Hello,

We build small assembly and packing machines and need a compact double-acting pneumatic cylinder for clamping, pressing and lifting. We'd take about 3,000 a year. It's a mid-priced catalogue product: cost matters, but a leaking unit stops a line.

The stroke is 45 mm. Fitters must be able to shorten it by up to 40 mm with ordinary spanners. Only the outward end may move; the drawn-in position stays put. A set stroke should repeat within 0.5 mm at steady pressure. It must push and pull with equal force, and lift a guided 27 kg at 0.5 MPa and 150 mm/s. Unloaded, it should reach 500 mm/s. Supply is filtered, unoiled air up to 1.0 MPa, with a 1.5 MPa proof test, at -10 to 60 °C.

Our machines leave 110 mm length, 60 mm width and 65 mm height for the housing. Everything that moves must stay within 310 mm along the axis, without our load fitting. Mass is limited to 1.0 kg.

Either end may be the mounting end, on a 40 mm square of four bolts: M5 right through, heads not proud, or M6 screwed in. Air fittings are R 1/8, both on one side. Our load fittings have an M14 x 1.5 female thread. We stock two slide-in magnetic position switches, a 4 mm round one and a round-backed T-slot one, 6.2 mm wide and 3.2 mm to its shoulder. Each unit also needs a small blank label.

The maker is a machining shop with small moulding presses. It can't roller-burnish bores, and this volume won't pay for large dedicated tools.

Regards

# The design

## What 27 kg asks of the bore

The load weighs 27 x 9.81 = 265 N. A throttled cylinder also has to overcome seal friction and accelerate, so I want the load at about half the theoretical thrust. Behind its M14 thread the rod needs spanner flats no less than 14 mm across, so I make it 16 mm.

A 32 mm bore leaves 603 mm² around that rod, or 302 N at 0.5 MPa. The load would take 88% of it. A 50 mm bore has force to spare, but the counterbores for the M5 heads reach in to 23.8 mm from the axis, so they would break into it. A 40 mm bore gives π/4 x (40² - 16²) = 1,056 mm²: 528 N at 0.5 MPa and 1,056 N at 1.0 MPa.

## A stop that moves only the outward end

An adjusting screw through the rear cover would limit how far the piston draws in, which is the wrong end. It would also need a sealed thread. I run a rod out of both ends instead, with a stop nut on the rear one. As the front rod goes out, the nut is drawn up to the rear cover. Equal rods also give equal areas, so push and pull match.

The rear rod must stay smooth wherever it passes its seal, and has spanner flats just beyond, so its thread starts 5 mm outside the body at full extension. At the shortest stroke that thread is 45 mm outside, and a short nut couldn't reach the cover. The stop nut is therefore a 55 mm sleeve. Its 17 mm bore swallows 41 mm of plain rod, and its last 14 mm carry the M12 x 1.25 thread. That covers the 40 mm of adjustment with 1 mm spare. A lock nut jams behind it. At full stroke the two take up 62 mm of a 63 mm thread.

The nut is aluminium. Steel would add about 160 g and take the unit right up to the 1.0 kg limit.

## Fitting 45 mm of stroke into 95 mm

Each cover ends 15 mm inside the body and the piston pack is 20 mm long: 2 x 15 + 20 + 45 = 95 mm.

Tie rods between two end blocks would want the same corners as the customer's bolts. One aluminium block with the bore through it leaves those corners free. Cover screws would crowd them too, so each cover sits against a 30° conical seat and is held by a 41 mm internal circlip. At proof pressure the clip carries 1.5 x 1,056 = 1.6 kN, about 11 MPa on its groove shoulder.

Each cover has 0.15 mm of nominal play between cone and clip, so that any clip fits without matching. The cost shows at the stop: air pushes the rear cover out while the stop pushes it in with equal force, so the set stroke can wander by that play.

## An extrusion that carries switches and ports

At 3,000 a year an extrusion die pays where milling eight slots per body wouldn't. The 6063-T6 section is 52 mm square with a port strip rising to 58 mm. Six T-slots lie on three sides, and two round slots flank the strip.

The T-slots leave 2.2 mm of wall to the bore. Hoop stress at proof is about 1.5 x 20 / 2.2 = 14 MPa. Under each port only 1.3 mm remains, which gives 23 MPa, and up to three times that, about 70 MPa, at the edge of the air hole. Over the clip groove only 0.5 mm remains, but that zone is outside the cover's O-ring and holds no air. Thin 0.7 mm slot lips buy that wall.

The shop saws, mills, bores and hones. The bore is honed to 40.05 mm, and 25 µm of hard anodising brings it to 40.025 mm. This gives a hard running face without rolling.

Each port has a parallel thread for R 1/8 fittings and a 3 mm hole into the bore beside the cover's stepped nose. Air can then enter with the piston fully home. At 500 mm/s the air in that hole moves at 0.5 x 1,056 / 7.07 = 75 m/s, well below choking.

## Joining two rods through the piston

A one-piece rod needs either a collar, turned from thicker bar, or clip grooves that carry the thrust. I split it. The front rod has an 11 mm spigot and an M10 x 1.25 stud. The magnet holder and piston slide on, and the rear rod screws up and clamps them. The spigot enters the rear rod by 3 mm, which keeps both shanks in line.

At 20 N m the joint clamps with roughly 20 / (0.2 x 0.010) = 10 kN, far above the 1,056 N of thrust. That puts 10,000 / 52.8 = 189 MPa in the stud's 8.2 mm neck, and about 127 MPa on the aluminium under the shoulders. Friction scatter and heat raise both, so the torque must not go up. High-strength thread locker stops the joint letting go before the stop's lock nut.

Both rods are C45, ground and hard chromed on the shanks. Holder, piston and covers are turned from 6061-T6. Aluminium lets the ring magnet's field reach the switches on every side. An acetal wear ring stands 0.25 mm proud of the piston and keeps metal off the bore.

## Stopping the load

The moving parts weigh about 0.45 kg. With 27 kg at 150 mm/s the energy is 0.5 x 27.5 x 0.15² = 0.31 J. At 500 mm/s it would be 3.4 J, so loaded speed has to be throttled. An NBR bumper stands 1 mm proud of each piston face, and a TPU buffer on the stop nut does the same job at shortened strokes. At 1.0 MPa the buffer bears about 4.4 MPa on the cover's boss.

## Bought parts, assembly and service

Circlips, PTFE-lined bushes, seals, O-rings, magnet and nuts are bought. The check valve that a cylinder for lifting needs isn't in the model yet. The bushes sit 73 mm apart, centre to centre. Since the air is unoiled, bore, shanks, bushes and seals are greased at assembly. There are no cables, switches or fittings on the unit.

Bushes and seals go into the covers, and bumpers, seal, wear ring and magnet into the piston pack. The rods are joined with their shanks in soft collets, because the short spanner flats can't take 20 N m. The rear cover and clip go in first, then the rod set from the front, then the front cover and clip. Stop, nuts and label follow. With the stop, nuts and clips off, the covers and rod set can be withdrawn.

## Check against the brief

- **Stroke and adjustment:** met, 45 mm, shortened by up to 40 mm at the outward end only, with 17 and 27 mm spanners.
- **Repeat within 0.5 mm:** to be tested. Cover play takes 0.15 mm nominally, up to about 0.3 mm with tolerances, and the buffer's give adds to it.
- **Equal force:** met, 1,056 mm² on both sides.
- **27 kg at 0.5 MPa:** thrust met, with the load at half of it. Bumper and buffer life at 150 mm/s is to be tested.
- **500 mm/s unloaded:** to be tested.
- **Pressure and temperature:** strength met, as the body sees at most about 70 MPa at proof and 6063-T6 yields at some 170 MPa. Sealing at 1.5 MPa, and from -10 to 60 °C, is to be tested.
- **Housing:** met, 95 x 52 x 58 mm in a space of 110 x 60 x 65 mm.
- **Moving length:** met, 281.5 mm of the 310 mm allowed, from the tip with the rod fully out to the tail's end with it fully in.
- **Mass:** about 0.84 kg by estimate against 1.0 kg, to be weighed.
- **Bolts, fittings, load thread, label:** met, with M5 through or M6 screwed in on a 40 mm square, two Rp 1/8 ports on one side, an M14 x 1.5 tip and a 31 x 6.5 mm label. M5 heads sit 0.5 mm below the face. A plate on the rear end needs a hole wider than the 32 mm stop.
- **Switches:** both types have slots, but a T-slot switch 4.4 mm high stands 0.3 mm above the corner pads. Switching is to be tested.
- **Cost:** not costed. Parts, work and the extrusion die must be priced for 3,000 a year before release.

Three weak spots stay open, as the buyer has yet to agree to the valve, the guard and the jammed nut that they call for. The rod drifts when air is lost, as there is no brake, so before the cylinder lifts anything, a pilot-operated check valve with a manual vent must be screwed straight into the port that carries the load, and its hold tested. It keeps that chamber under pressure with the supply off, so the load must be propped and the chamber vented before anyone sets the stop or takes out a clip. The parts list lacks this valve: one must be chosen and added before release, loose in the box of every cylinder ordered for lifting, because which port carries the load depends on which way up the user mounts it. The valve's pilot is fed from the other port's line, and like any air fitting it stands above the housing. The gap that the stop closes can trap a finger, so no machine may run without a guard over the stop and the 5 + 63 + 45 = 113 mm that the tail reaches behind the body. The spanner flats only steady the rod, so a load fitting must be locked by jamming the rod nut against it.

design.py (build123d, millimetres) builds the pieces and their assembly, and ends with product, the parts list, where each made piece names the folder of its shop programs. Its other words: bodies: what moves as one, the first standing still; joins: how the copies of a body hold; joints: a tree, each at 0 in the pose drawn; after: joints that move first; holds_by: the pair that keeps a setting, or hand, or load; flexible: thin and springy; stops: copies that meet at the end of a range; order: each copy with the way it comes from, and how far; show: about six seconds of the product at work; comes_out: pulls right out; yearly: how many are made in a year; spec: the ratings, loads, sizes and flows of such a product; drives: what moves each axis; tools: tool points with their payload.

FILE: design.py
"""Compact double-acting air cylinder with through rod and stroke adjuster: bore 40, stroke 45, adjustment 40."""

from math import cos, pi, radians, tan

from build123d import *


# ---- Ratings
BORE = 40
STROKE = 45
ADJUSTMENT = 40
ROD_D = 16
WORKING_MPA, TOP_MPA, PROOF_MPA = 0.5, 1.0, 1.5
PISTON_AREA = pi / 4 * (BORE**2 - ROD_D**2)
EDGE = 0.3  # broken edges and small lead-ins
LEAD_IN = 0.5

# ---- Body: an extruded section, its axis along x
BODY_L, BODY_W, BODY_H = 95, 52, 58
HALF = BODY_W / 2
HARD_ANODISE = 0.025  # half of it grows into the bore
BARREL_D = BORE + 2 * HARD_ANODISE  # as honed to Ra 0.2; 40 H9 and Ra 0.4 once anodised
CORNER = 2
PROFILE_R = 0.4
RELIEF_W, RELIEF_DEPTH = 30, 0.1  # the middle of each slotted face lies below its corner pads
STRIP_TOP = BODY_H - HALF
STRIP_W, STRIP_BEVEL_H = 16, 3.5
T_SLOT_PITCH = 10
T_SLOT_MOUTH, T_SLOT_W, T_SLOT_H, T_SLOT_R = 5.1, 6.5, 3.3, 2.5  # T-slot (slot 8) for round-backed switches, 6.2 wide and 3.2 to the shoulder
T_SLOT_LIP = 0.7  # thin, so that 0.5 of wall stays over the clip groove's floor, which holds neither air nor load
T_SLOT_DEPTH = T_SLOT_H + T_SLOT_LIP
TAP_LEAD = 2  # pitches that a bottoming tap goes past the full thread
C_SLOT_PITCH, C_SLOT_MOUTH = 24, 3.4
C_SLOT_D, C_SLOT_CENTRE = 4.3, 2.6  # C-slot for 4 mm round switches
MOUNT_PITCH, MOUNT_D = 40, 5.2  # M5 bolts pass through, M6 bolts screw in
MOUNT_THREAD, MOUNT_THREAD_PITCH, MOUNT_THREAD_DEPTH = 6, 1, 17
MOUNT_TAP_DEPTH = MOUNT_THREAD_DEPTH + TAP_LEAD * MOUNT_THREAD_PITCH
MOUNT_CBORE_D, MOUNT_CBORE_DEPTH = 9, 5.5  # takes an ISO 4762 M5 head
MOUNT_HOLES = [(y * MOUNT_PITCH / 2, z * MOUNT_PITCH / 2) for y, z in ((1, 1), (-1, 1), (-1, -1), (1, -1))]
PORT_FROM_END = 12.5
PORT_X = BODY_L / 2 - PORT_FROM_END
PORT_D, PORT_PITCH, PORT_MOUTH = 9.728, 0.907, 11  # ISO 7-1 Rp 1/8 for R 1/8 fittings, parallel in place of the tapered Rc 1/8
PORT_THREAD_DEPTH, PORT_DRILL, PORT_DEPTH = 7.5, 8.6, 10.7  # full thread for the 7.4 that an R 1/8 fitting enters at most
PORT_TAP_DEPTH = PORT_THREAD_DEPTH + TAP_LEAD * PORT_PITCH
AIR_HOLE_D, AIR_HOLE_FROM_END = 3, 13.5  # opens beside the cover's nose, inboard of its O-ring
AIR_HOLE_X = BODY_L / 2 - AIR_HOLE_FROM_END
SEAT_D, SEAT_DEPTH, SEAT_ANGLE = 41, 7.3, 30  # the cone carries the cover and leads the seals in
CLIP_GROOVE_D, CLIP_GROOVE_W, CLIP_LIP = 43.5, 1.95, 3.8  # DIN 472 groove for a 41 bore, toward the wide end of its 1.85 H13

# ---- Cover, from the body's end face inward; the same at both ends
COVER_END = 15
CLIP_T, CLIP_BACK, CLIP_TIP = 1.75, 4, 2.2  # DIN 472 41 x 1.75
CLIP_LUG, CLIP_LUG_W, CLIP_EYE, CLIP_EYE_ANGLE = 5.9, 5.2, 2.5, 24
COVER_PLAY = 0.15
BOSS_D, BOSS_SUNK = 28, 0.5  # stays below the mounting face when air lifts the cover against its clip
FLANGE_D, FLANGE_AT = SEAT_D - 0.1, CLIP_LIP + CLIP_T + COVER_PLAY
COVER_SPIGOT_D, COVER_SPIGOT_END = BORE - 0.1, 12
COVER_NOSE_D = 36  # port air passes round it
CORD, ORING_GROOVE_W, ORING_GROOVE_DEPTH = 1.5, 2, 1.2
COVER_ORING_D, COVER_ORING_AT = 37.5, 9
COVER_GROOVE_D = BORE - 2 * ORING_GROOVE_DEPTH
SEAL_MOUTH_D, SEAL_LIP = 19.5, 1
ROD_SEAL_D, ROD_SEAL_L, ROD_SEAL_AT, ROD_SEAL_GROOVE_W = 22, 4, BOSS_SUNK + SEAL_LIP, 4.5
ROD_WAY_D = 16.6
BUSH_D, BUSH_L = 18, 8  # wrapped bush 1608 in an H7 seat
BUSH_AT = COVER_END - BUSH_L
BUSH_PRESS = 0.05  # on the diameter

# ---- Piston pack, each half from the joint between them outward
PACK_L = BODY_L - 2 * COVER_END - STROKE
PISTON_D = BORE - 0.8
BUMPER_D, BUMPER_BORE, BUMPER_T = 28, 19, 3  # 90 Shore A
BUMPER_FOOT_D, BUMPER_FOOT_T = 29.4, 1
BUMPER_VENTS, VENT_W, VENT_DEPTH = 4, 2, 0.6
RECESS_DEPTH, UNDERCUT_D = 2, BUMPER_FOOT_D + 0.2
HOLDER_L = 7
PISTON_L = PACK_L - 2 * (BUMPER_T - RECESS_DEPTH) - HOLDER_L
MAGNET_D, MAGNET_BORE, MAGNET_T = 39, 32, 4
HUB_D, HUB_L = MAGNET_BORE - 0.2, MAGNET_T + 0.2
PISTON_SEAL_BORE, PISTON_SEAL_W = 31, 3.25
SEAL_GROOVE_AT, SEAL_GROOVE_W = 1.5, 4  # leaves the squeezed seal room to bulge, also when it is warm and swollen by grease
WEAR_RING_D, WEAR_RING_T, WEAR_RING_W, WEAR_RING_GAP = BORE - 0.3, 1.5, 3, 1.5
WEAR_GROOVE_D, WEAR_GROOVE_AT, WEAR_GROOVE_W = WEAR_RING_D - 2 * WEAR_RING_T, 6.4, WEAR_RING_W + 0.2
PISTON_BORE = 11
PISTON_ORING_SEAT_D = PISTON_BORE + 2 * ORING_GROOVE_DEPTH
CLAMPED_L = HOLDER_L + PISTON_L - 2 * RECESS_DEPTH

# ---- Rods, each from its shoulder at the piston outward
CHROME = 0.02
SHANK_D = ROD_D - 0.04 - 2 * CHROME  # as ground; 15.96 once plated
ROD_PROUD = 5  # each shank's end stands this far out of the body when drawn in
SHANK_L = ROD_PROUD + STROKE + COVER_END + BUMPER_T
SPANNER_D, SPANNER_L, SPANNER_AF, SEAL_RAMP = 15.4, 4, 14, 0.5  # the flats steady the rod while a fitting is run on; its nut is jammed against the fitting
FRONT_FLATS, REAR_FLATS = 4, 2
TIP_THREAD, TIP_PITCH, TIP_L = 14, 1.5, 23.5  # ISO 261 M14 x 1.5, for the load's clevis or floating joint
TIP_NECK_D, TIP_NECK_L = 12, 3  # under the thread's root, as the threading tool's relief
THREAD_CHAMFER = 1
SPIGOT_D, SPIGOT_L = PISTON_BORE - 0.03, CLAMPED_L + 3
STUD_THREAD, STUD_PITCH, STUD_L = 10, 1.25, 14  # M10 x 1.25
STUD_NECK_D, RELIEF_L = 8.2, 2.5
SOCKET_PILOT_L, SOCKET_THREAD_L, SOCKET_DRILL, SOCKET_DEPTH = 4, 20, 8.8, 23
TAIL_THREAD, TAIL_PITCH, TAIL_NECK_D = 12, 1.25, 10.2  # M12 x 1.25
TAIL_L = 28 + ADJUSTMENT - ROD_PROUD
CENTRE_D, CENTRE_ANGLE = 3, 60  # centre hole

# ---- Stop nut, from its nose backward
STOP_D, STOP_L = 32, 55
STOP_AF, STOP_HEX_L, STOP_HEX_D, STOP_TAPER_L = 27, 10, 30.5, 5
BUFFER_D, BUFFER_T = 30, 5.5  # 95 Shore A
BUFFER_SINK_D, BUFFER_SINK = 20.5, 1  # keeps its face off the rod's wiper
BUFFER_BORE, BUFFER_HUB_D, BUFFER_HUB_L = 17, 21, 4
BUFFER_BEAD_D, BUFFER_BEAD_W, BUFFER_DRAFT = 21.8, 2, 1
BUFFER_MOUTH_D = BUFFER_BORE + 0.4  # the bore widens toward the face, so that its pin draws out before the bead is stripped
BEAD_GROOVE_D = BUFFER_BEAD_D + 0.2
STOP_TRAVEL = ADJUSTMENT + 1  # with room for the buffer's give
STOP_BORE, STOP_BORE_DEPTH = 17, ROD_PROUD + STOP_TRAVEL + BOSS_SUNK - BUFFER_T  # swallows the shank

# ---- Nuts (JIS B 1181 small series) and label
ROD_NUT_AF, ROD_NUT_T, ROD_NUT_LAND, ROD_NUT_CHAMFER = 19, 8, 18, 45
LOCK_NUT_AF, LOCK_NUT_T, LOCK_NUT_LAND, LOCK_NUT_CHAMFER = 17, 7, 16.5, 30
LABEL_L, LABEL_W, LABEL_T, LABEL_R = 31, 6.5, 0.1, 0.5  # blank, and ending at the corner
LABEL_X, LABEL_Y = -1, 20.5

AXIS_Z = HALF
JOINT_X = BODY_L / 2 - COVER_END - (BUMPER_T - RECESS_DEPTH) - HOLDER_L  # where holder and piston meet
FRONT_ROD_X = JOINT_X + HOLDER_L - RECESS_DEPTH
REAR_ROD_X = FRONT_ROD_X - CLAMPED_L
TIP_X = FRONT_ROD_X + SHANK_L + TIP_L
TAIL_X = REAR_ROD_X - SHANK_L - TAIL_L
STOP_X = -BODY_L / 2 + BOSS_SUNK - BUFFER_T
ROD_NUT_GAP = 2.5  # from the rod's shoulder
ROD_NUT_X = FRONT_ROD_X + SHANK_L + ROD_NUT_GAP
ROD_TURN, ROD_NUT_TURN, STOP_TURN = -10, 10, 5


def seat_depth(d):
    """How far below the body's end face the cover's conical seat has the diameter d."""
    return SEAT_DEPTH + (SEAT_D - d) / 2 / tan(radians(SEAT_ANGLE))


def half_section(*points):
    """The sketch for a revolve about Z, from (diameter, z) points."""
    with BuildSketch(Plane.XZ) as sketch:
        Polygon(*[(d / 2, z) for d, z in points], align=None)
    return sketch.sketch


def band(bore, d, start, length):
    """The sketch of a plain ring or groove, for a revolve about Z."""
    return half_section((bore, start), (d, start), (d, start + length), (bore, start + length))


def rims(part, *places):
    """The circular edges at the given (diameter, z) places."""
    circles = part.edges().filter_by(GeomType.CIRCLE)
    return [e for e in circles for d, z in places if abs(2 * e.radius - d) < 1e-3 and abs(e.arc_center.Z - z) < 1e-3]


def body_outline():
    """The outside of the extruded section, with its port strip and eight switch slots."""
    face = HALF - RELIEF_DEPTH
    with BuildSketch() as slots:  # one slotted face, looking along +x
        with Locations((face - T_SLOT_DEPTH, 0)), GridLocations(0, T_SLOT_PITCH, 1, 2):
            Rectangle(T_SLOT_H, T_SLOT_W, align=(Align.MIN, Align.CENTER))
        fillet(slots.vertices().group_by(Axis.X)[0], T_SLOT_R)
        with Locations((face, 0)), GridLocations(0, T_SLOT_PITCH, 1, 2):
            Rectangle(2 * T_SLOT_LIP, T_SLOT_MOUTH)
        pad = RELIEF_W / 2 + 1 + RELIEF_DEPTH
        Polygon((face, -RELIEF_W / 2), (HALF + 1, -pad), (HALF + 1, pad), (face, RELIEF_W / 2), align=None)
        fillet([v for v in slots.vertices() if abs(v.X - face + T_SLOT_LIP) < 1e-3 or (abs(v.X - face) < 1e-3 and abs(v.Y) < T_SLOT_PITCH)], EDGE)
    foot, shoulder = (C_SLOT_PITCH - C_SLOT_MOUTH) / 2, STRIP_TOP - STRIP_BEVEL_H
    with BuildSketch() as outline:
        Rectangle(BODY_W, BODY_W)
        chamfer(outline.vertices(), CORNER)
        Polygon((-foot, 0), (foot, 0), (foot, shoulder), (STRIP_W / 2, STRIP_TOP), (-STRIP_W / 2, STRIP_TOP), (-foot, shoulder), align=None)
        with Locations((0, HALF - C_SLOT_CENTRE)), GridLocations(C_SLOT_PITCH, 0, 2, 1):
            Circle(C_SLOT_D / 2, mode=Mode.SUBTRACT)
            Rectangle(C_SLOT_MOUTH, C_SLOT_CENTRE, align=(Align.CENTER, Align.MIN), mode=Mode.SUBTRACT)
        fillet([v for v in outline.vertices() if v.Y > HALF - C_SLOT_CENTRE or abs(v.X) > HALF - CORNER - 1e-3], PROFILE_R)
        with PolarLocations(0, 3, start_angle=180, angular_range=270):
            add(slots.sketch, mode=Mode.SUBTRACT)
    return outline.sketch


def make_body():
    ends = [Plane.YZ.offset(BODY_L / 2), Plane.ZY.offset(BODY_L / 2)]
    with BuildPart() as body:
        with BuildSketch(Plane.YZ):
            add(body_outline())
            Circle(BARREL_D / 2, mode=Mode.SUBTRACT)
        extrude(amount=BODY_L / 2, both=True)
        with Locations(ends[0]), Locations(*MOUNT_HOLES):
            Hole(MOUNT_D / 2)
        for end in ends:
            # Cover seat and clip groove
            seat = half_section((0, 0), (0, -seat_depth(BARREL_D)), (BARREL_D, -seat_depth(BARREL_D)), (SEAT_D, -SEAT_DEPTH), (SEAT_D, -LEAD_IN), (SEAT_D + 2 * LEAD_IN, 0))
            revolve(end * seat, Axis.X, mode=Mode.SUBTRACT)
            revolve(end * band(BORE, CLIP_GROOVE_D, -CLIP_LIP, -CLIP_GROOVE_W), Axis.X, mode=Mode.SUBTRACT)
            # Mounting holes, tapped and counterbored
            with Locations(end), Locations(*MOUNT_HOLES):
                CounterBoreHole(MOUNT_THREAD / 2, MOUNT_CBORE_D / 2, MOUNT_CBORE_DEPTH, MOUNT_TAP_DEPTH)
                CounterSinkHole(MOUNT_CBORE_D / 2, MOUNT_CBORE_D / 2 + EDGE, MOUNT_CBORE_DEPTH, 90)
        # Ports, each with its air hole into the bore
        with Locations((-PORT_X, 0, STRIP_TOP), (PORT_X, 0, STRIP_TOP)):
            CounterSinkHole(PORT_D / 2, PORT_MOUTH / 2, PORT_TAP_DEPTH, 90)
            Hole(PORT_DRILL / 2, PORT_DEPTH)
        with Locations((-AIR_HOLE_X, 0, STRIP_TOP), (AIR_HOLE_X, 0, STRIP_TOP)):
            Hole(AIR_HOLE_D / 2, STRIP_TOP - ROD_D / 2)
    return body.part


def make_cover():
    with BuildPart() as cover:
        revolve(half_section(
            (ROD_WAY_D, BOSS_SUNK), (BOSS_D, BOSS_SUNK), (BOSS_D, FLANGE_AT), (FLANGE_D, FLANGE_AT), (FLANGE_D, seat_depth(FLANGE_D)),
            (COVER_SPIGOT_D, seat_depth(COVER_SPIGOT_D)), (COVER_SPIGOT_D, COVER_SPIGOT_END),
            (COVER_NOSE_D, COVER_SPIGOT_END), (COVER_NOSE_D, COVER_END), (ROD_WAY_D, COVER_END)), Axis.Z)
        revolve(band(COVER_GROOVE_D, SEAT_D, COVER_ORING_AT, ORING_GROOVE_W), Axis.Z, mode=Mode.SUBTRACT)
        # Rod seal groove behind its retaining lip, and the bush's seat
        revolve(band(0, SEAL_MOUTH_D, BOSS_SUNK, SEAL_LIP), Axis.Z, mode=Mode.SUBTRACT)
        revolve(band(0, ROD_SEAL_D, ROD_SEAL_AT, ROD_SEAL_GROOVE_W), Axis.Z, mode=Mode.SUBTRACT)
        revolve(band(0, BUSH_D, BUSH_AT, BUSH_L), Axis.Z, mode=Mode.SUBTRACT)
        chamfer(rims(cover, (BOSS_D, BOSS_SUNK), (COVER_NOSE_D, COVER_END), (BUSH_D, COVER_END)), LEAD_IN)
        chamfer(rims(cover, (SEAL_MOUTH_D, BOSS_SUNK), (COVER_SPIGOT_D, COVER_SPIGOT_END), (FLANGE_D, FLANGE_AT)), EDGE)
    return cover.part


def make_piston():
    floor = PISTON_L - RECESS_DEPTH
    with BuildPart() as piston:
        revolve(band(PISTON_BORE, PISTON_D, 0, PISTON_L), Axis.Z)
        revolve(band(PISTON_SEAL_BORE, BORE, SEAL_GROOVE_AT, SEAL_GROOVE_W), Axis.Z, mode=Mode.SUBTRACT)
        revolve(band(WEAR_GROOVE_D, BORE, WEAR_GROOVE_AT, WEAR_GROOVE_W), Axis.Z, mode=Mode.SUBTRACT)
        revolve(band(0, PISTON_ORING_SEAT_D, 0, ORING_GROOVE_W), Axis.Z, mode=Mode.SUBTRACT)
        # Bumper recess with its undercut
        revolve(band(0, BUMPER_D, floor, RECESS_DEPTH), Axis.Z, mode=Mode.SUBTRACT)
        revolve(band(0, UNDERCUT_D, floor, BUMPER_FOOT_T), Axis.Z, mode=Mode.SUBTRACT)
        chamfer(rims(piston, (PISTON_D, 0), (PISTON_D, PISTON_L), (BUMPER_D, PISTON_L), (PISTON_BORE, floor), (PISTON_ORING_SEAT_D, 0)), EDGE)
    return piston.part


def make_magnet_holder():
    floor = HOLDER_L - RECESS_DEPTH
    with BuildPart() as holder:
        revolve(band(PISTON_BORE, PISTON_D, 0, HOLDER_L), Axis.Z)
        revolve(band(HUB_D, BORE, 0, HUB_L), Axis.Z, mode=Mode.SUBTRACT)
        # Bumper recess with its undercut
        revolve(band(0, BUMPER_D, floor, RECESS_DEPTH), Axis.Z, mode=Mode.SUBTRACT)
        revolve(band(0, UNDERCUT_D, floor, BUMPER_FOOT_T), Axis.Z, mode=Mode.SUBTRACT)
        chamfer(rims(holder, (HUB_D, 0), (PISTON_D, HUB_L), (PISTON_D, HOLDER_L), (BUMPER_D, HOLDER_L), (PISTON_BORE, floor)), EDGE)
    return holder.part


def shank_section():
    """The plated length of either rod, with the ramp that eases it through its seal."""
    step = SHANK_L - SPANNER_L
    return half_section((0, 0), (SHANK_D - 2 * EDGE, 0), (SHANK_D, EDGE), (SHANK_D, step - SEAL_RAMP), (SPANNER_D, step),
                        (SPANNER_D, SHANK_L - EDGE), (SPANNER_D - 2 * EDGE, SHANK_L), (0, SHANK_L))


def spanner_flats(count):
    """The sketch of what the flats take off a shank's end."""
    with BuildSketch(Plane.XY.offset(SHANK_L)) as flats:
        with PolarLocations(SPANNER_AF / 2, count):
            Rectangle(ROD_D - SPANNER_AF, SPANNER_AF, align=(Align.MIN, Align.CENTER))
    return flats.sketch


def threaded_end(d, neck_d, start, neck_l, length):
    """The half section of a male thread with its relief neck and chamfers; a negative length points to -z."""
    way = 1 if length > 0 else -1
    neck, tip = start + way * neck_l, start + length
    return half_section((0, start), (neck_d, start), (neck_d, neck - way * (d - neck_d) / 4), (d, neck + way * (d - neck_d) / 4),
                        (d, tip - way * THREAD_CHAMFER), (d - 2 * THREAD_CHAMFER, tip), (0, tip))


def make_front_rod():
    with BuildPart() as rod:
        revolve(shank_section(), Axis.Z)
        extrude(spanner_flats(FRONT_FLATS), amount=-SPANNER_L, mode=Mode.SUBTRACT)
        revolve(threaded_end(TIP_THREAD, TIP_NECK_D, SHANK_L, TIP_NECK_L, TIP_L), Axis.Z)
        # Spigot for the piston pack, and the stud that the rear rod screws onto
        revolve(band(0, SPIGOT_D, -SPIGOT_L, SPIGOT_L), Axis.Z)
        chamfer(rims(rod, (SPIGOT_D, -SPIGOT_L)), LEAD_IN)
        revolve(threaded_end(STUD_THREAD, STUD_NECK_D, -SPIGOT_L, RELIEF_L, -STUD_L), Axis.Z)
    return rod.part


def make_rear_rod():
    end, point = SHANK_L + TAIL_L, SOCKET_DRILL / 2 / tan(radians(70))
    with BuildPart() as rod:
        revolve(shank_section(), Axis.Z)
        extrude(spanner_flats(REAR_FLATS), amount=-SPANNER_L, mode=Mode.SUBTRACT)
        revolve(threaded_end(TAIL_THREAD, TAIL_NECK_D, SHANK_L, RELIEF_L, TAIL_L), Axis.Z)
        revolve(half_section((0, end), (0, end - CENTRE_D / 2 / tan(radians(CENTRE_ANGLE / 2))), (CENTRE_D, end)), Axis.Z, mode=Mode.SUBTRACT)
        # Socket for the front rod: pilot bore, thread and drilled end
        revolve(half_section(
            (0, 0), (PISTON_BORE, 0), (PISTON_BORE, SOCKET_PILOT_L), (STUD_THREAD, SOCKET_PILOT_L + LEAD_IN), (STUD_THREAD, SOCKET_THREAD_L),
            (SOCKET_DRILL, SOCKET_THREAD_L), (SOCKET_DRILL, SOCKET_DEPTH), (0, SOCKET_DEPTH + point)), Axis.Z, mode=Mode.SUBTRACT)
        chamfer(rims(rod, (PISTON_BORE, 0)), EDGE)
    return rod.part


def make_stop_nut():
    tail = STOP_L - STOP_HEX_L
    with BuildPart() as nut:
        revolve(half_section((TAIL_THREAD, 0), (STOP_D, 0), (STOP_D, tail - STOP_TAPER_L), (STOP_HEX_D, tail), (STOP_HEX_D, STOP_L), (TAIL_THREAD, STOP_L)), Axis.Z)
        revolve(band(0, STOP_BORE, 0, STOP_BORE_DEPTH), Axis.Z, mode=Mode.SUBTRACT)
        # Seat for the buffer's hub, with the groove for its bead
        revolve(band(0, BUFFER_HUB_D, 0, BUFFER_HUB_L), Axis.Z, mode=Mode.SUBTRACT)
        revolve(band(0, BEAD_GROOVE_D, BUFFER_HUB_L - BUFFER_BEAD_W, BUFFER_BEAD_W), Axis.Z, mode=Mode.SUBTRACT)
        chamfer(rims(nut, (STOP_D, 0), (BUFFER_HUB_D, 0)), LEAD_IN)
        chamfer(rims(nut, (STOP_HEX_D, STOP_L), (TAIL_THREAD, STOP_L)), EDGE)
        # Hexagon
        with BuildSketch(Plane.XY.offset(tail)):
            Circle(STOP_D)
            RegularPolygon(STOP_AF / 2, 6, major_radius=False, mode=Mode.SUBTRACT)
        extrude(amount=STOP_HEX_L, mode=Mode.SUBTRACT)
    return nut.part


def make_stop_buffer():
    lean = 2 * tan(radians(BUFFER_DRAFT))  # on the diameter, for each mm along the pull
    bead = BUFFER_HUB_L - BUFFER_BEAD_W
    with BuildPart() as buffer:
        revolve(half_section(
            (BUFFER_MOUTH_D, BUFFER_SINK - BUFFER_T), (BUFFER_SINK_D, -BUFFER_T), (BUFFER_D - lean * BUFFER_T, -BUFFER_T), (BUFFER_D, 0),
            (BUFFER_HUB_D, 0), (BUFFER_HUB_D, bead), (BUFFER_BEAD_D, bead + LEAD_IN), (BUFFER_HUB_D - EDGE, BUFFER_HUB_L), (BUFFER_BORE, BUFFER_HUB_L)), Axis.Z)
        fillet(rims(buffer, (BUFFER_D - lean * BUFFER_T, -BUFFER_T)), LEAD_IN)
    return buffer.part


def make_bumper():
    with BuildPart() as bumper:
        revolve(band(BUMPER_BORE, BUMPER_D, 0, BUMPER_T), Axis.Z)
        revolve(band(BUMPER_BORE, BUMPER_FOOT_D, 0, BUMPER_FOOT_T), Axis.Z)
        chamfer(rims(bumper, (BUMPER_FOOT_D, 0), (BUMPER_D, BUMPER_T), (BUMPER_BORE, BUMPER_T)), EDGE)
        # Vents let the air under a seated bumper
        with BuildSketch(Plane.XY.offset(BUMPER_T)):
            with PolarLocations((BUMPER_D + BUMPER_BORE) / 4, BUMPER_VENTS):
                Rectangle(BUMPER_D - BUMPER_BORE, VENT_W)
        extrude(amount=-VENT_DEPTH, mode=Mode.SUBTRACT)
    return bumper.part


def make_wear_ring():
    with BuildPart() as ring:
        with BuildSketch():
            Circle(WEAR_RING_D / 2)
            Circle(WEAR_GROOVE_D / 2, mode=Mode.SUBTRACT)
            Rectangle(WEAR_RING_D, WEAR_RING_GAP, align=(Align.MAX, Align.CENTER), mode=Mode.SUBTRACT)
        extrude(amount=WEAR_RING_W)
    return ring.part


def make_label():
    with BuildPart() as label:
        with BuildSketch():
            RectangleRounded(LABEL_L, LABEL_W, LABEL_R)
        extrude(amount=LABEL_T)
    return label.part


# ---- Bought parts; the seals are drawn free, so their lips stand into what they press on
def make_rod_seal():
    inner, outer, end = ROD_D, ROD_SEAL_D, ROD_SEAL_L
    with BuildPart() as seal:
        revolve(half_section(
            (inner - 0.4, -0.8), (inner + 0.6, -0.8), (inner + 2.8, 0),  # wiper
            (outer - 0.2, 0), (outer - 0.2, 1.5), (outer + 0.5, end - 0.4), (outer - 0.1, end), (outer - 1.1, end),  # static lip
            (outer - 2.6, end - 1.8), (inner + 2.6, end - 1.8),  # pressure groove
            (inner + 1.1, end), (inner + 0.1, end), (inner - 0.6, end - 0.5), (inner + 0.4, 1.4), (inner + 0.4, 0.4)), Axis.Z)  # running lip
    return seal.part


def make_piston_seal():
    squeeze, waist, grease = 0.3, 0.5, 0.4
    inner, outer = PISTON_SEAL_BORE / 2 - squeeze, BORE / 2 + squeeze
    with BuildPart() as seal:
        with BuildSketch(Plane.XZ):
            with Locations(((inner + outer) / 2, 0)):
                RectangleRounded(outer - inner, PISTON_SEAL_W, 1)
                with GridLocations(0, PISTON_SEAL_W + waist * 2, 1, 2):
                    Circle(waist * 2, mode=Mode.SUBTRACT)
            with Locations((outer, 0)):
                Circle(grease, mode=Mode.SUBTRACT)
        revolve(axis=Axis.Z)
    return seal.part


def make_oring(bore):
    with BuildPart() as ring:
        Torus((bore + CORD) / 2, CORD / 2)
    return ring.part


def make_bush():
    with BuildPart() as bush:
        revolve(band(ROD_D, BUSH_D + BUSH_PRESS, 0, BUSH_L), Axis.Z)
        chamfer(rims(bush, (BUSH_D + BUSH_PRESS, 0), (BUSH_D + BUSH_PRESS, BUSH_L)), EDGE)
    return bush.part


def make_magnet():
    with BuildPart() as magnet:
        revolve(band(MAGNET_BORE, MAGNET_D, 0, MAGNET_T), Axis.Z)
        chamfer(rims(magnet, (MAGNET_BORE, 0), (MAGNET_BORE, MAGNET_T)), EDGE)
    return magnet.part


def make_clip():
    outer, eye = CLIP_GROOVE_D / 2, radians(CLIP_EYE_ANGLE)
    with BuildPart() as clip:
        with BuildSketch():
            Circle(outer)
            with Locations(((CLIP_BACK - CLIP_TIP) / 2, 0)):
                Circle(outer - (CLIP_BACK + CLIP_TIP) / 2, mode=Mode.SUBTRACT)
            Polygon((0, 0), (BORE, -BORE * tan(eye)), (BORE, BORE * tan(eye)), align=None, mode=Mode.SUBTRACT)
            with PolarLocations(outer - CLIP_LUG, 2, -CLIP_EYE_ANGLE, 2 * CLIP_EYE_ANGLE, endpoint=True):
                SlotOverall(2 * CLIP_LUG, CLIP_LUG_W, align=(Align.MIN, Align.CENTER))
                with Locations((CLIP_LUG_W / 2, 0)):
                    Circle(CLIP_EYE / 2, mode=Mode.SUBTRACT)
            Circle(outer, mode=Mode.INTERSECT)
        extrude(amount=CLIP_T)
    return clip.part


def make_nut(thread, across_flats, thickness, land, angle):
    corners = across_flats / cos(radians(30)) + 1
    drop = (corners - land) / 2 * tan(radians(angle))
    with BuildPart() as nut:
        with BuildSketch():
            RegularPolygon(across_flats / 2, 6, major_radius=False)
        extrude(amount=thickness)
        revolve(half_section((thread, 0), (land, 0), (corners, drop), (corners, thickness - drop), (land, thickness), (thread, thickness)), Axis.Z, mode=Mode.INTERSECT)
        chamfer(rims(nut, (thread, 0), (thread, thickness)), EDGE)
    return nut.part


def forward(x, turn=0):
    """On the cylinder's axis at x, the piece's z toward the rod's tip."""
    return Pos(x, 0, AXIS_Z) * Rot(turn, 0, 0) * Plane.YZ.location


def backward(x, turn=0):
    """On the cylinder's axis at x, the piece's z toward the tail."""
    return forward(x, turn) * Rot(180, 0, 0)


if __name__ == "__main__":
    cover, clip, bush, rod_seal = make_cover(), make_clip(), make_bush(), make_rod_seal()
    cover_oring, bumper = make_oring(COVER_ORING_D), make_bumper()
    cover_places = [backward(BODY_L / 2), forward(-BODY_L / 2)]  # front, rear
    piston_place, holder_place = backward(JOINT_X), forward(JOINT_X)
    assembly = Compound(children=[
        Pos(0, 0, AXIS_Z) * make_body(),  # Body-1
        Pos(LABEL_X, LABEL_Y, BODY_W) * make_label(),  # Label-1
        *[place * cover for place in cover_places],  # Cover
        *[place * Pos(0, 0, CLIP_LIP) * clip for place in cover_places],  # Clip
        *[place * Pos(0, 0, BUSH_AT) * bush for place in cover_places],  # Bush
        *[place * Pos(0, 0, ROD_SEAL_AT) * rod_seal for place in cover_places],  # Rod seal
        *[place * Pos(0, 0, COVER_ORING_AT + ORING_GROOVE_W / 2) * cover_oring for place in cover_places],  # Cover O-ring
        forward(FRONT_ROD_X, ROD_TURN) * make_front_rod(),  # Front rod-1
        backward(REAR_ROD_X) * make_rear_rod(),  # Rear rod-1
        holder_place * make_magnet_holder(),  # Magnet holder-1
        holder_place * make_magnet(),  # Magnet-1
        holder_place * Pos(0, 0, HOLDER_L - RECESS_DEPTH) * bumper,  # Bumper-1
        piston_place * make_piston(),  # Piston-1
        piston_place * Pos(0, 0, ORING_GROOVE_W / 2) * make_oring(PISTON_BORE),  # Piston O-ring-1
        piston_place * Pos(0, 0, SEAL_GROOVE_AT + SEAL_GROOVE_W / 2) * make_piston_seal(),  # Piston seal-1
        piston_place * Pos(0, 0, WEAR_GROOVE_AT + (WEAR_GROOVE_W - WEAR_RING_W) / 2) * make_wear_ring(),  # Wear ring-1
        piston_place * Pos(0, 0, PISTON_L - RECESS_DEPTH) * bumper,  # Bumper-2
        backward(STOP_X, STOP_TURN) * make_stop_nut(),  # Stop nut-1
        backward(STOP_X) * make_stop_buffer(),  # Stop buffer-1
        backward(STOP_X - STOP_L, STOP_TURN) * make_nut(TAIL_THREAD, LOCK_NUT_AF, LOCK_NUT_T, LOCK_NUT_LAND, LOCK_NUT_CHAMFER),  # Lock nut-1
        forward(ROD_NUT_X, ROD_NUT_TURN) * make_nut(TIP_THREAD, ROD_NUT_AF, ROD_NUT_T, ROD_NUT_LAND, ROD_NUT_CHAMFER),  # Rod nut-1
    ])


def thread(male, d, pitch, start, end):
    return {"male": male, "d": d, "pitch": pitch, "from": [0, 0, start], "to": [0, 0, end]}


def cover_steps(n, outward):
    return [{"put": [f"Cover-{n}"]},
            {"put": [f"Bush-{n}"], "from": [-outward, 0, 0], "travel": 15},
            {"put": [f"Rod seal-{n}"], "from": [outward, 0, 0], "travel": 15},
            {"put": [f"Cover O-ring-{n}"], "from": [-outward, 0, 0], "travel": 15}]


def turned(length, pitch=TAIL_PITCH):
    """The angle that runs a nut so far along its thread."""
    return 360 * length / pitch


FRONT, REAR = [1, 0, 0], [-1, 0, 0]
STOP_OFF = TAIL_X - (STOP_X - STOP_BORE_DEPTH) - TAIL_PITCH  # backed this far, the stop nut is a turn clear of the thread
LOCK_OFF = STOP_OFF - TAIL_PITCH  # off the rod, and out of the stop nut's way
THRUST, TOP_THRUST = round(PISTON_AREA * WORKING_MPA), round(PISTON_AREA * TOP_MPA)

product = {
    "name": "Compact air cylinder 40 x 45 with stroke adjuster",
    "yearly": 3000,
    "pieces": {
        "Body": {"folder": "body", "material": "aluminium 6063-T6", "finish": "aluminium"},
        "Label": {"folder": "label", "material": "PET", "finish": "white plastic"},
        "Cover": {"folder": "cover", "material": "aluminium 6061-T6", "finish": "aluminium"},
        "Front rod": {"folder": "front_rod", "material": "steel C45", "finish": "chrome", "threads": [
            thread(True, TIP_THREAD, TIP_PITCH, SHANK_L + TIP_NECK_L, SHANK_L + TIP_L),
            thread(True, STUD_THREAD, STUD_PITCH, -SPIGOT_L - RELIEF_L, -SPIGOT_L - STUD_L)]},
        "Rear rod": {"folder": "rear_rod", "material": "steel C45", "finish": "chrome", "threads": [
            thread(True, TAIL_THREAD, TAIL_PITCH, SHANK_L + RELIEF_L, SHANK_L + TAIL_L),
            thread(False, STUD_THREAD, STUD_PITCH, SOCKET_PILOT_L, SOCKET_THREAD_L)]},
        "Piston": {"folder": "piston", "material": "aluminium 6061-T6", "finish": "aluminium"},
        "Magnet holder": {"folder": "magnet_holder", "material": "aluminium 6061-T6", "finish": "aluminium"},
        "Wear ring": {"folder": "wear_ring", "material": "acetal (POM)", "finish": "white plastic", "flexible": True},
        "Bumper": {"folder": "bumper", "material": "rubber NBR", "finish": "black rubber"},
        "Stop nut": {"folder": "stop_nut", "material": "aluminium 6061-T6", "finish": "black anodised", "threads": [
            thread(False, TAIL_THREAD, TAIL_PITCH, STOP_BORE_DEPTH, STOP_L)]},
        "Stop buffer": {"folder": "stop_buffer", "material": "TPU", "finish": "light grey plastic"},
        "Clip": {"bought": "internal circlip DIN 472 41 x 1.75", "material": "spring steel", "finish": "blackened steel", "flexible": True},
        "Bush": {"bought": "wrapped plain bush SF-1B 1608, 16 x 18 x 8, PTFE-lined bronze", "material": "phosphor bronze", "finish": "bronze"},
        "Rod seal": {"bought": "pneumatic rod seal with wiper lip 16 x 22 x 4, NBR, for 10 bar", "material": "rubber NBR", "finish": "black rubber"},
        "Piston seal": {"bought": "two-way pneumatic piston seal 40 x 31 x 3.25, NBR, for 10 bar", "material": "rubber NBR", "finish": "black rubber"},
        "Cover O-ring": {"bought": f"ORING {COVER_ORING_D}x{CORD}", "material": "rubber NBR"},
        "Piston O-ring": {"bought": f"ORING {PISTON_BORE}x{CORD}", "material": "rubber NBR"},
        "Magnet": {"bought": "plastic-bonded ferrite ring magnet 39 x 32 x 4, axial", "material": "ferrite", "finish": "dark grey plastic", "grams": 5.6},
        "Rod nut": {"bought": "hexagon nut JIS B 1181 small M14 x 1.5, nickel plated", "material": "steel", "finish": "nickel", "threads": [
            thread(False, TIP_THREAD, TIP_PITCH, 0, ROD_NUT_T)]},
        "Lock nut": {"bought": "hexagon nut JIS B 1181 small M12 x 1.25, nickel plated", "material": "steel", "finish": "nickel", "threads": [
            thread(False, TAIL_THREAD, TAIL_PITCH, 0, LOCK_NUT_T)]},
    },
    "bodies": {
        "housing": ["Body-1"],
        "rod": ["Front rod-1", "Rear rod-1", "Magnet holder-1", "Magnet-1", "Bumper-1", "Bumper-2", "Piston-1",
                "Piston O-ring-1", "Piston seal-1", "Wear ring-1"],
        "stop nut": ["Stop nut-1", "Stop buffer-1"],
        "lock nut": ["Lock nut-1"],
        "rod nut": ["Rod nut-1"],
    },
    "joins": [
        ["Bush-1", "Cover-1", "press"], ["Bush-2", "Cover-2", "press"],
        ["Clip-1", "Body-1", "snap"], ["Clip-2", "Body-1", "snap"],
        ["Bumper-1", "Magnet holder-1", "snap"], ["Bumper-2", "Piston-1", "snap"],
        ["Wear ring-1", "Piston-1", "snap"],
        ["Stop buffer-1", "Stop nut-1", "snap"],
        # Screwed up to 20 N m with both shanks in soft collets, and high-strength thread locker on stud and pilot,
        # so that the lock nut gives before this joint does
        ["Rear rod-1", "Front rod-1", "glue"],
        ["Label-1", "Body-1", "glue"],
    ],
    "joints": [
        # Air drives the slide; the round rod is free to spin against its seals
        {"name": "stroke", "type": "turn-slide", "on": "housing", "moves": "rod", "at": [0, 0, AXIS_Z], "axis": FRONT, "range": [-STROKE, 0]},
        # Set with the air off, and locked to 20 N m with a second spanner on the stop nut's hexagon.
        # The buffer closes on the rear cover's boss with full thrust, so the machine needs a guard there
        {"name": "stop setting", "type": "screw", "on": "rod", "moves": "stop nut", "at": [STOP_X, 0, AXIS_Z], "axis": FRONT, "pitch": TAIL_PITCH,
         "range": [turned(STOP_OFF), turned(STOP_TRAVEL)], "comes_out": True,
         "after": {"stroke.slide": -STROKE, "lock": turned(LOCK_OFF)}, "holds_by": ["Lock nut-1", "Stop nut-1"]},
        {"name": "lock", "type": "screw", "on": "rod", "moves": "lock nut", "at": [STOP_X - STOP_L, 0, AXIS_Z], "axis": FRONT, "pitch": TAIL_PITCH,
         "range": [turned(LOCK_OFF), turned(STOP_TRAVEL)], "comes_out": True,
         "after": {"stroke.slide": -STROKE, "stop setting": turned(STOP_TRAVEL)}, "holds_by": ["Lock nut-1", "Stop nut-1"]},
        # Runs free until it is jammed against the user's fitting
        {"name": "rod nut", "type": "screw", "on": "rod", "moves": "rod nut", "at": [ROD_NUT_X, 0, AXIS_Z], "axis": FRONT, "pitch": TIP_PITCH,
         "range": [turned(-ROD_NUT_GAP, TIP_PITCH), turned(TIP_X - ROD_NUT_X, TIP_PITCH)], "comes_out": True},
    ],
    "stops": [
        {"joint": "stroke.slide", "at": 0, "between": ["Bumper-1", "Cover-1"]},
        {"joint": "stroke.slide", "at": -STROKE, "between": ["Bumper-2", "Cover-2"]},
        {"joint": "stop setting", "at": turned(STOP_TRAVEL), "between": ["Stop nut-1", "Rear rod-1"]},
        {"joint": "rod nut", "at": turned(-ROD_NUT_GAP, TIP_PITCH), "between": ["Rod nut-1", "Front rod-1"]},
    ],
    # Supply: filtered air, 0.15 to 1.0 MPa, from the user's 5/2 valve; the rear port extends, the front port retracts.
    # The cylinder is sold without switches or fittings, so it has no cables.
    "drives": [{"joint": "stroke.slide", "by": ["Body-1", "Piston-1"], "rated": THRUST, "peak": TOP_THRUST, "speed": 500, "brake": False}],
    # A guided load, lifted along the axis at half the thrust, and throttled to 150 mm/s for the bumpers' sake
    "tools": [{"on": "Front rod-1", "at": [TIP_X, 0, AXIS_Z], "payload_kg": 27}],
    # Bore, shanks, bushes and all seals are wiped with lithium soap grease (NLGI 2) as they go in, and the piston seal's groove is filled: the air needs no oil
    "order": [
        {"group": "holder", "steps": [
            {"put": ["Magnet holder-1"]},
            {"put": ["Bumper-1"], "from": FRONT, "travel": 10},
            {"put": ["Magnet-1"], "from": REAR, "travel": 10}]},
        {"group": "piston", "steps": [
            {"put": ["Piston-1"]},
            {"put": ["Piston seal-1"], "from": FRONT, "travel": 12},
            {"put": ["Wear ring-1"], "from": REAR, "travel": 12},
            {"put": ["Bumper-2"], "from": REAR, "travel": 10},
            {"put": ["Piston O-ring-1"], "from": FRONT, "travel": 10}]},
        {"group": "rod set", "steps": [
            {"put": ["Front rod-1"]},
            {"put": ["@holder"], "from": REAR, "travel": 40},
            {"put": ["@piston"], "from": REAR, "travel": 35},
            {"put": ["Rear rod-1"], "from": REAR, "travel": 25}]},
        {"group": "front cover", "steps": cover_steps(1, 1)},
        {"group": "rear cover", "steps": cover_steps(2, -1)},
        {"group": "stop", "steps": [
            {"put": ["Stop nut-1"]},
            {"put": ["Stop buffer-1"], "from": FRONT, "travel": 12}]},
        {"put": ["Body-1"]},
        {"put": ["@rear cover"], "from": REAR, "travel": 25},
        {"put": ["Clip-2"], "from": REAR, "travel": 15},
        {"put": ["@rod set"], "from": FRONT, "travel": 170},
        {"put": ["@front cover"], "from": FRONT, "travel": 95},
        {"put": ["Clip-1"], "from": FRONT, "travel": 85},
        {"put": ["@stop"], "from": REAR, "travel": 75},
        {"put": ["Lock nut-1"], "from": REAR, "travel": 15},
        {"put": ["Rod nut-1"], "from": FRONT, "travel": 25},
        {"put": ["Label-1"], "from": [0, 0, 1], "travel": 15},
    ],
    "show": [
        {"move": {"stroke.slide": -STROKE}, "seconds": 0.6},
        {"move": {"stroke.slide": 0}, "seconds": 0.6},
        {"move": {"stroke.slide": -STROKE}, "seconds": 0.6},
        {"move": {"stroke.turn": 90}, "seconds": 0.4},
        {"move": {"lock": -90}, "seconds": 0.2},
        {"move": {"stop setting": turned(ADJUSTMENT / 2)}, "seconds": 1.2},
        {"move": {"lock": turned(ADJUSTMENT / 2)}, "seconds": 0.9},
        {"move": {"stroke.slide": -ADJUSTMENT / 2}, "seconds": 0.5},
        {"move": {"stroke.slide": -STROKE}, "seconds": 0.5},
        {"move": {"stroke.slide": -ADJUSTMENT / 2}, "seconds": 0.5},
    ],
    "spec": {
        "size": [TIP_X - TAIL_X, BODY_W, BODY_H],
        "grams": 900,
        "mates": [["Body-1", "G1/8"],  # Rp 1/8, which has the same diameter and pitch
                  ["Body-1", f"holes {MOUNT_PITCH}"], ["Front rod-1", "M14x1.5"]],
        "work": [{"drive": "stroke.slide", "by": "fluid", "out": "stroke.slide", "travel": STROKE, "newtons": round(0.7 * THRUST), "rated": THRUST}],
        "loads": [{"in": "Body-1", "bar": 10 * PROOF_MPA},
                  {"on": "Front rod-1", "newtons": TOP_THRUST, "way": REAR, "at": [TIP_X, 0, AXIS_Z]},
                  {"on": "Stop nut-1", "newtons": TOP_THRUST, "way": REAR, "at": [STOP_X, 0, AXIS_Z + STOP_D / 2 - 2]}],
        "flows": [  # each port to its own chamber, with the piston hard against that cover
            {"of": "air", "bar": 10 * TOP_MPA, "in": [side * PORT_X, 0, BODY_H - 2], "bore": 2, "open": {"stroke.slide": -STROKE * (1 - side) / 2},
             "out": [side * (BODY_L / 2 - COVER_END + 1), 0, AXIS_Z - (BORE + COVER_NOSE_D) / 4]} for side in (1, -1)],
    },
}
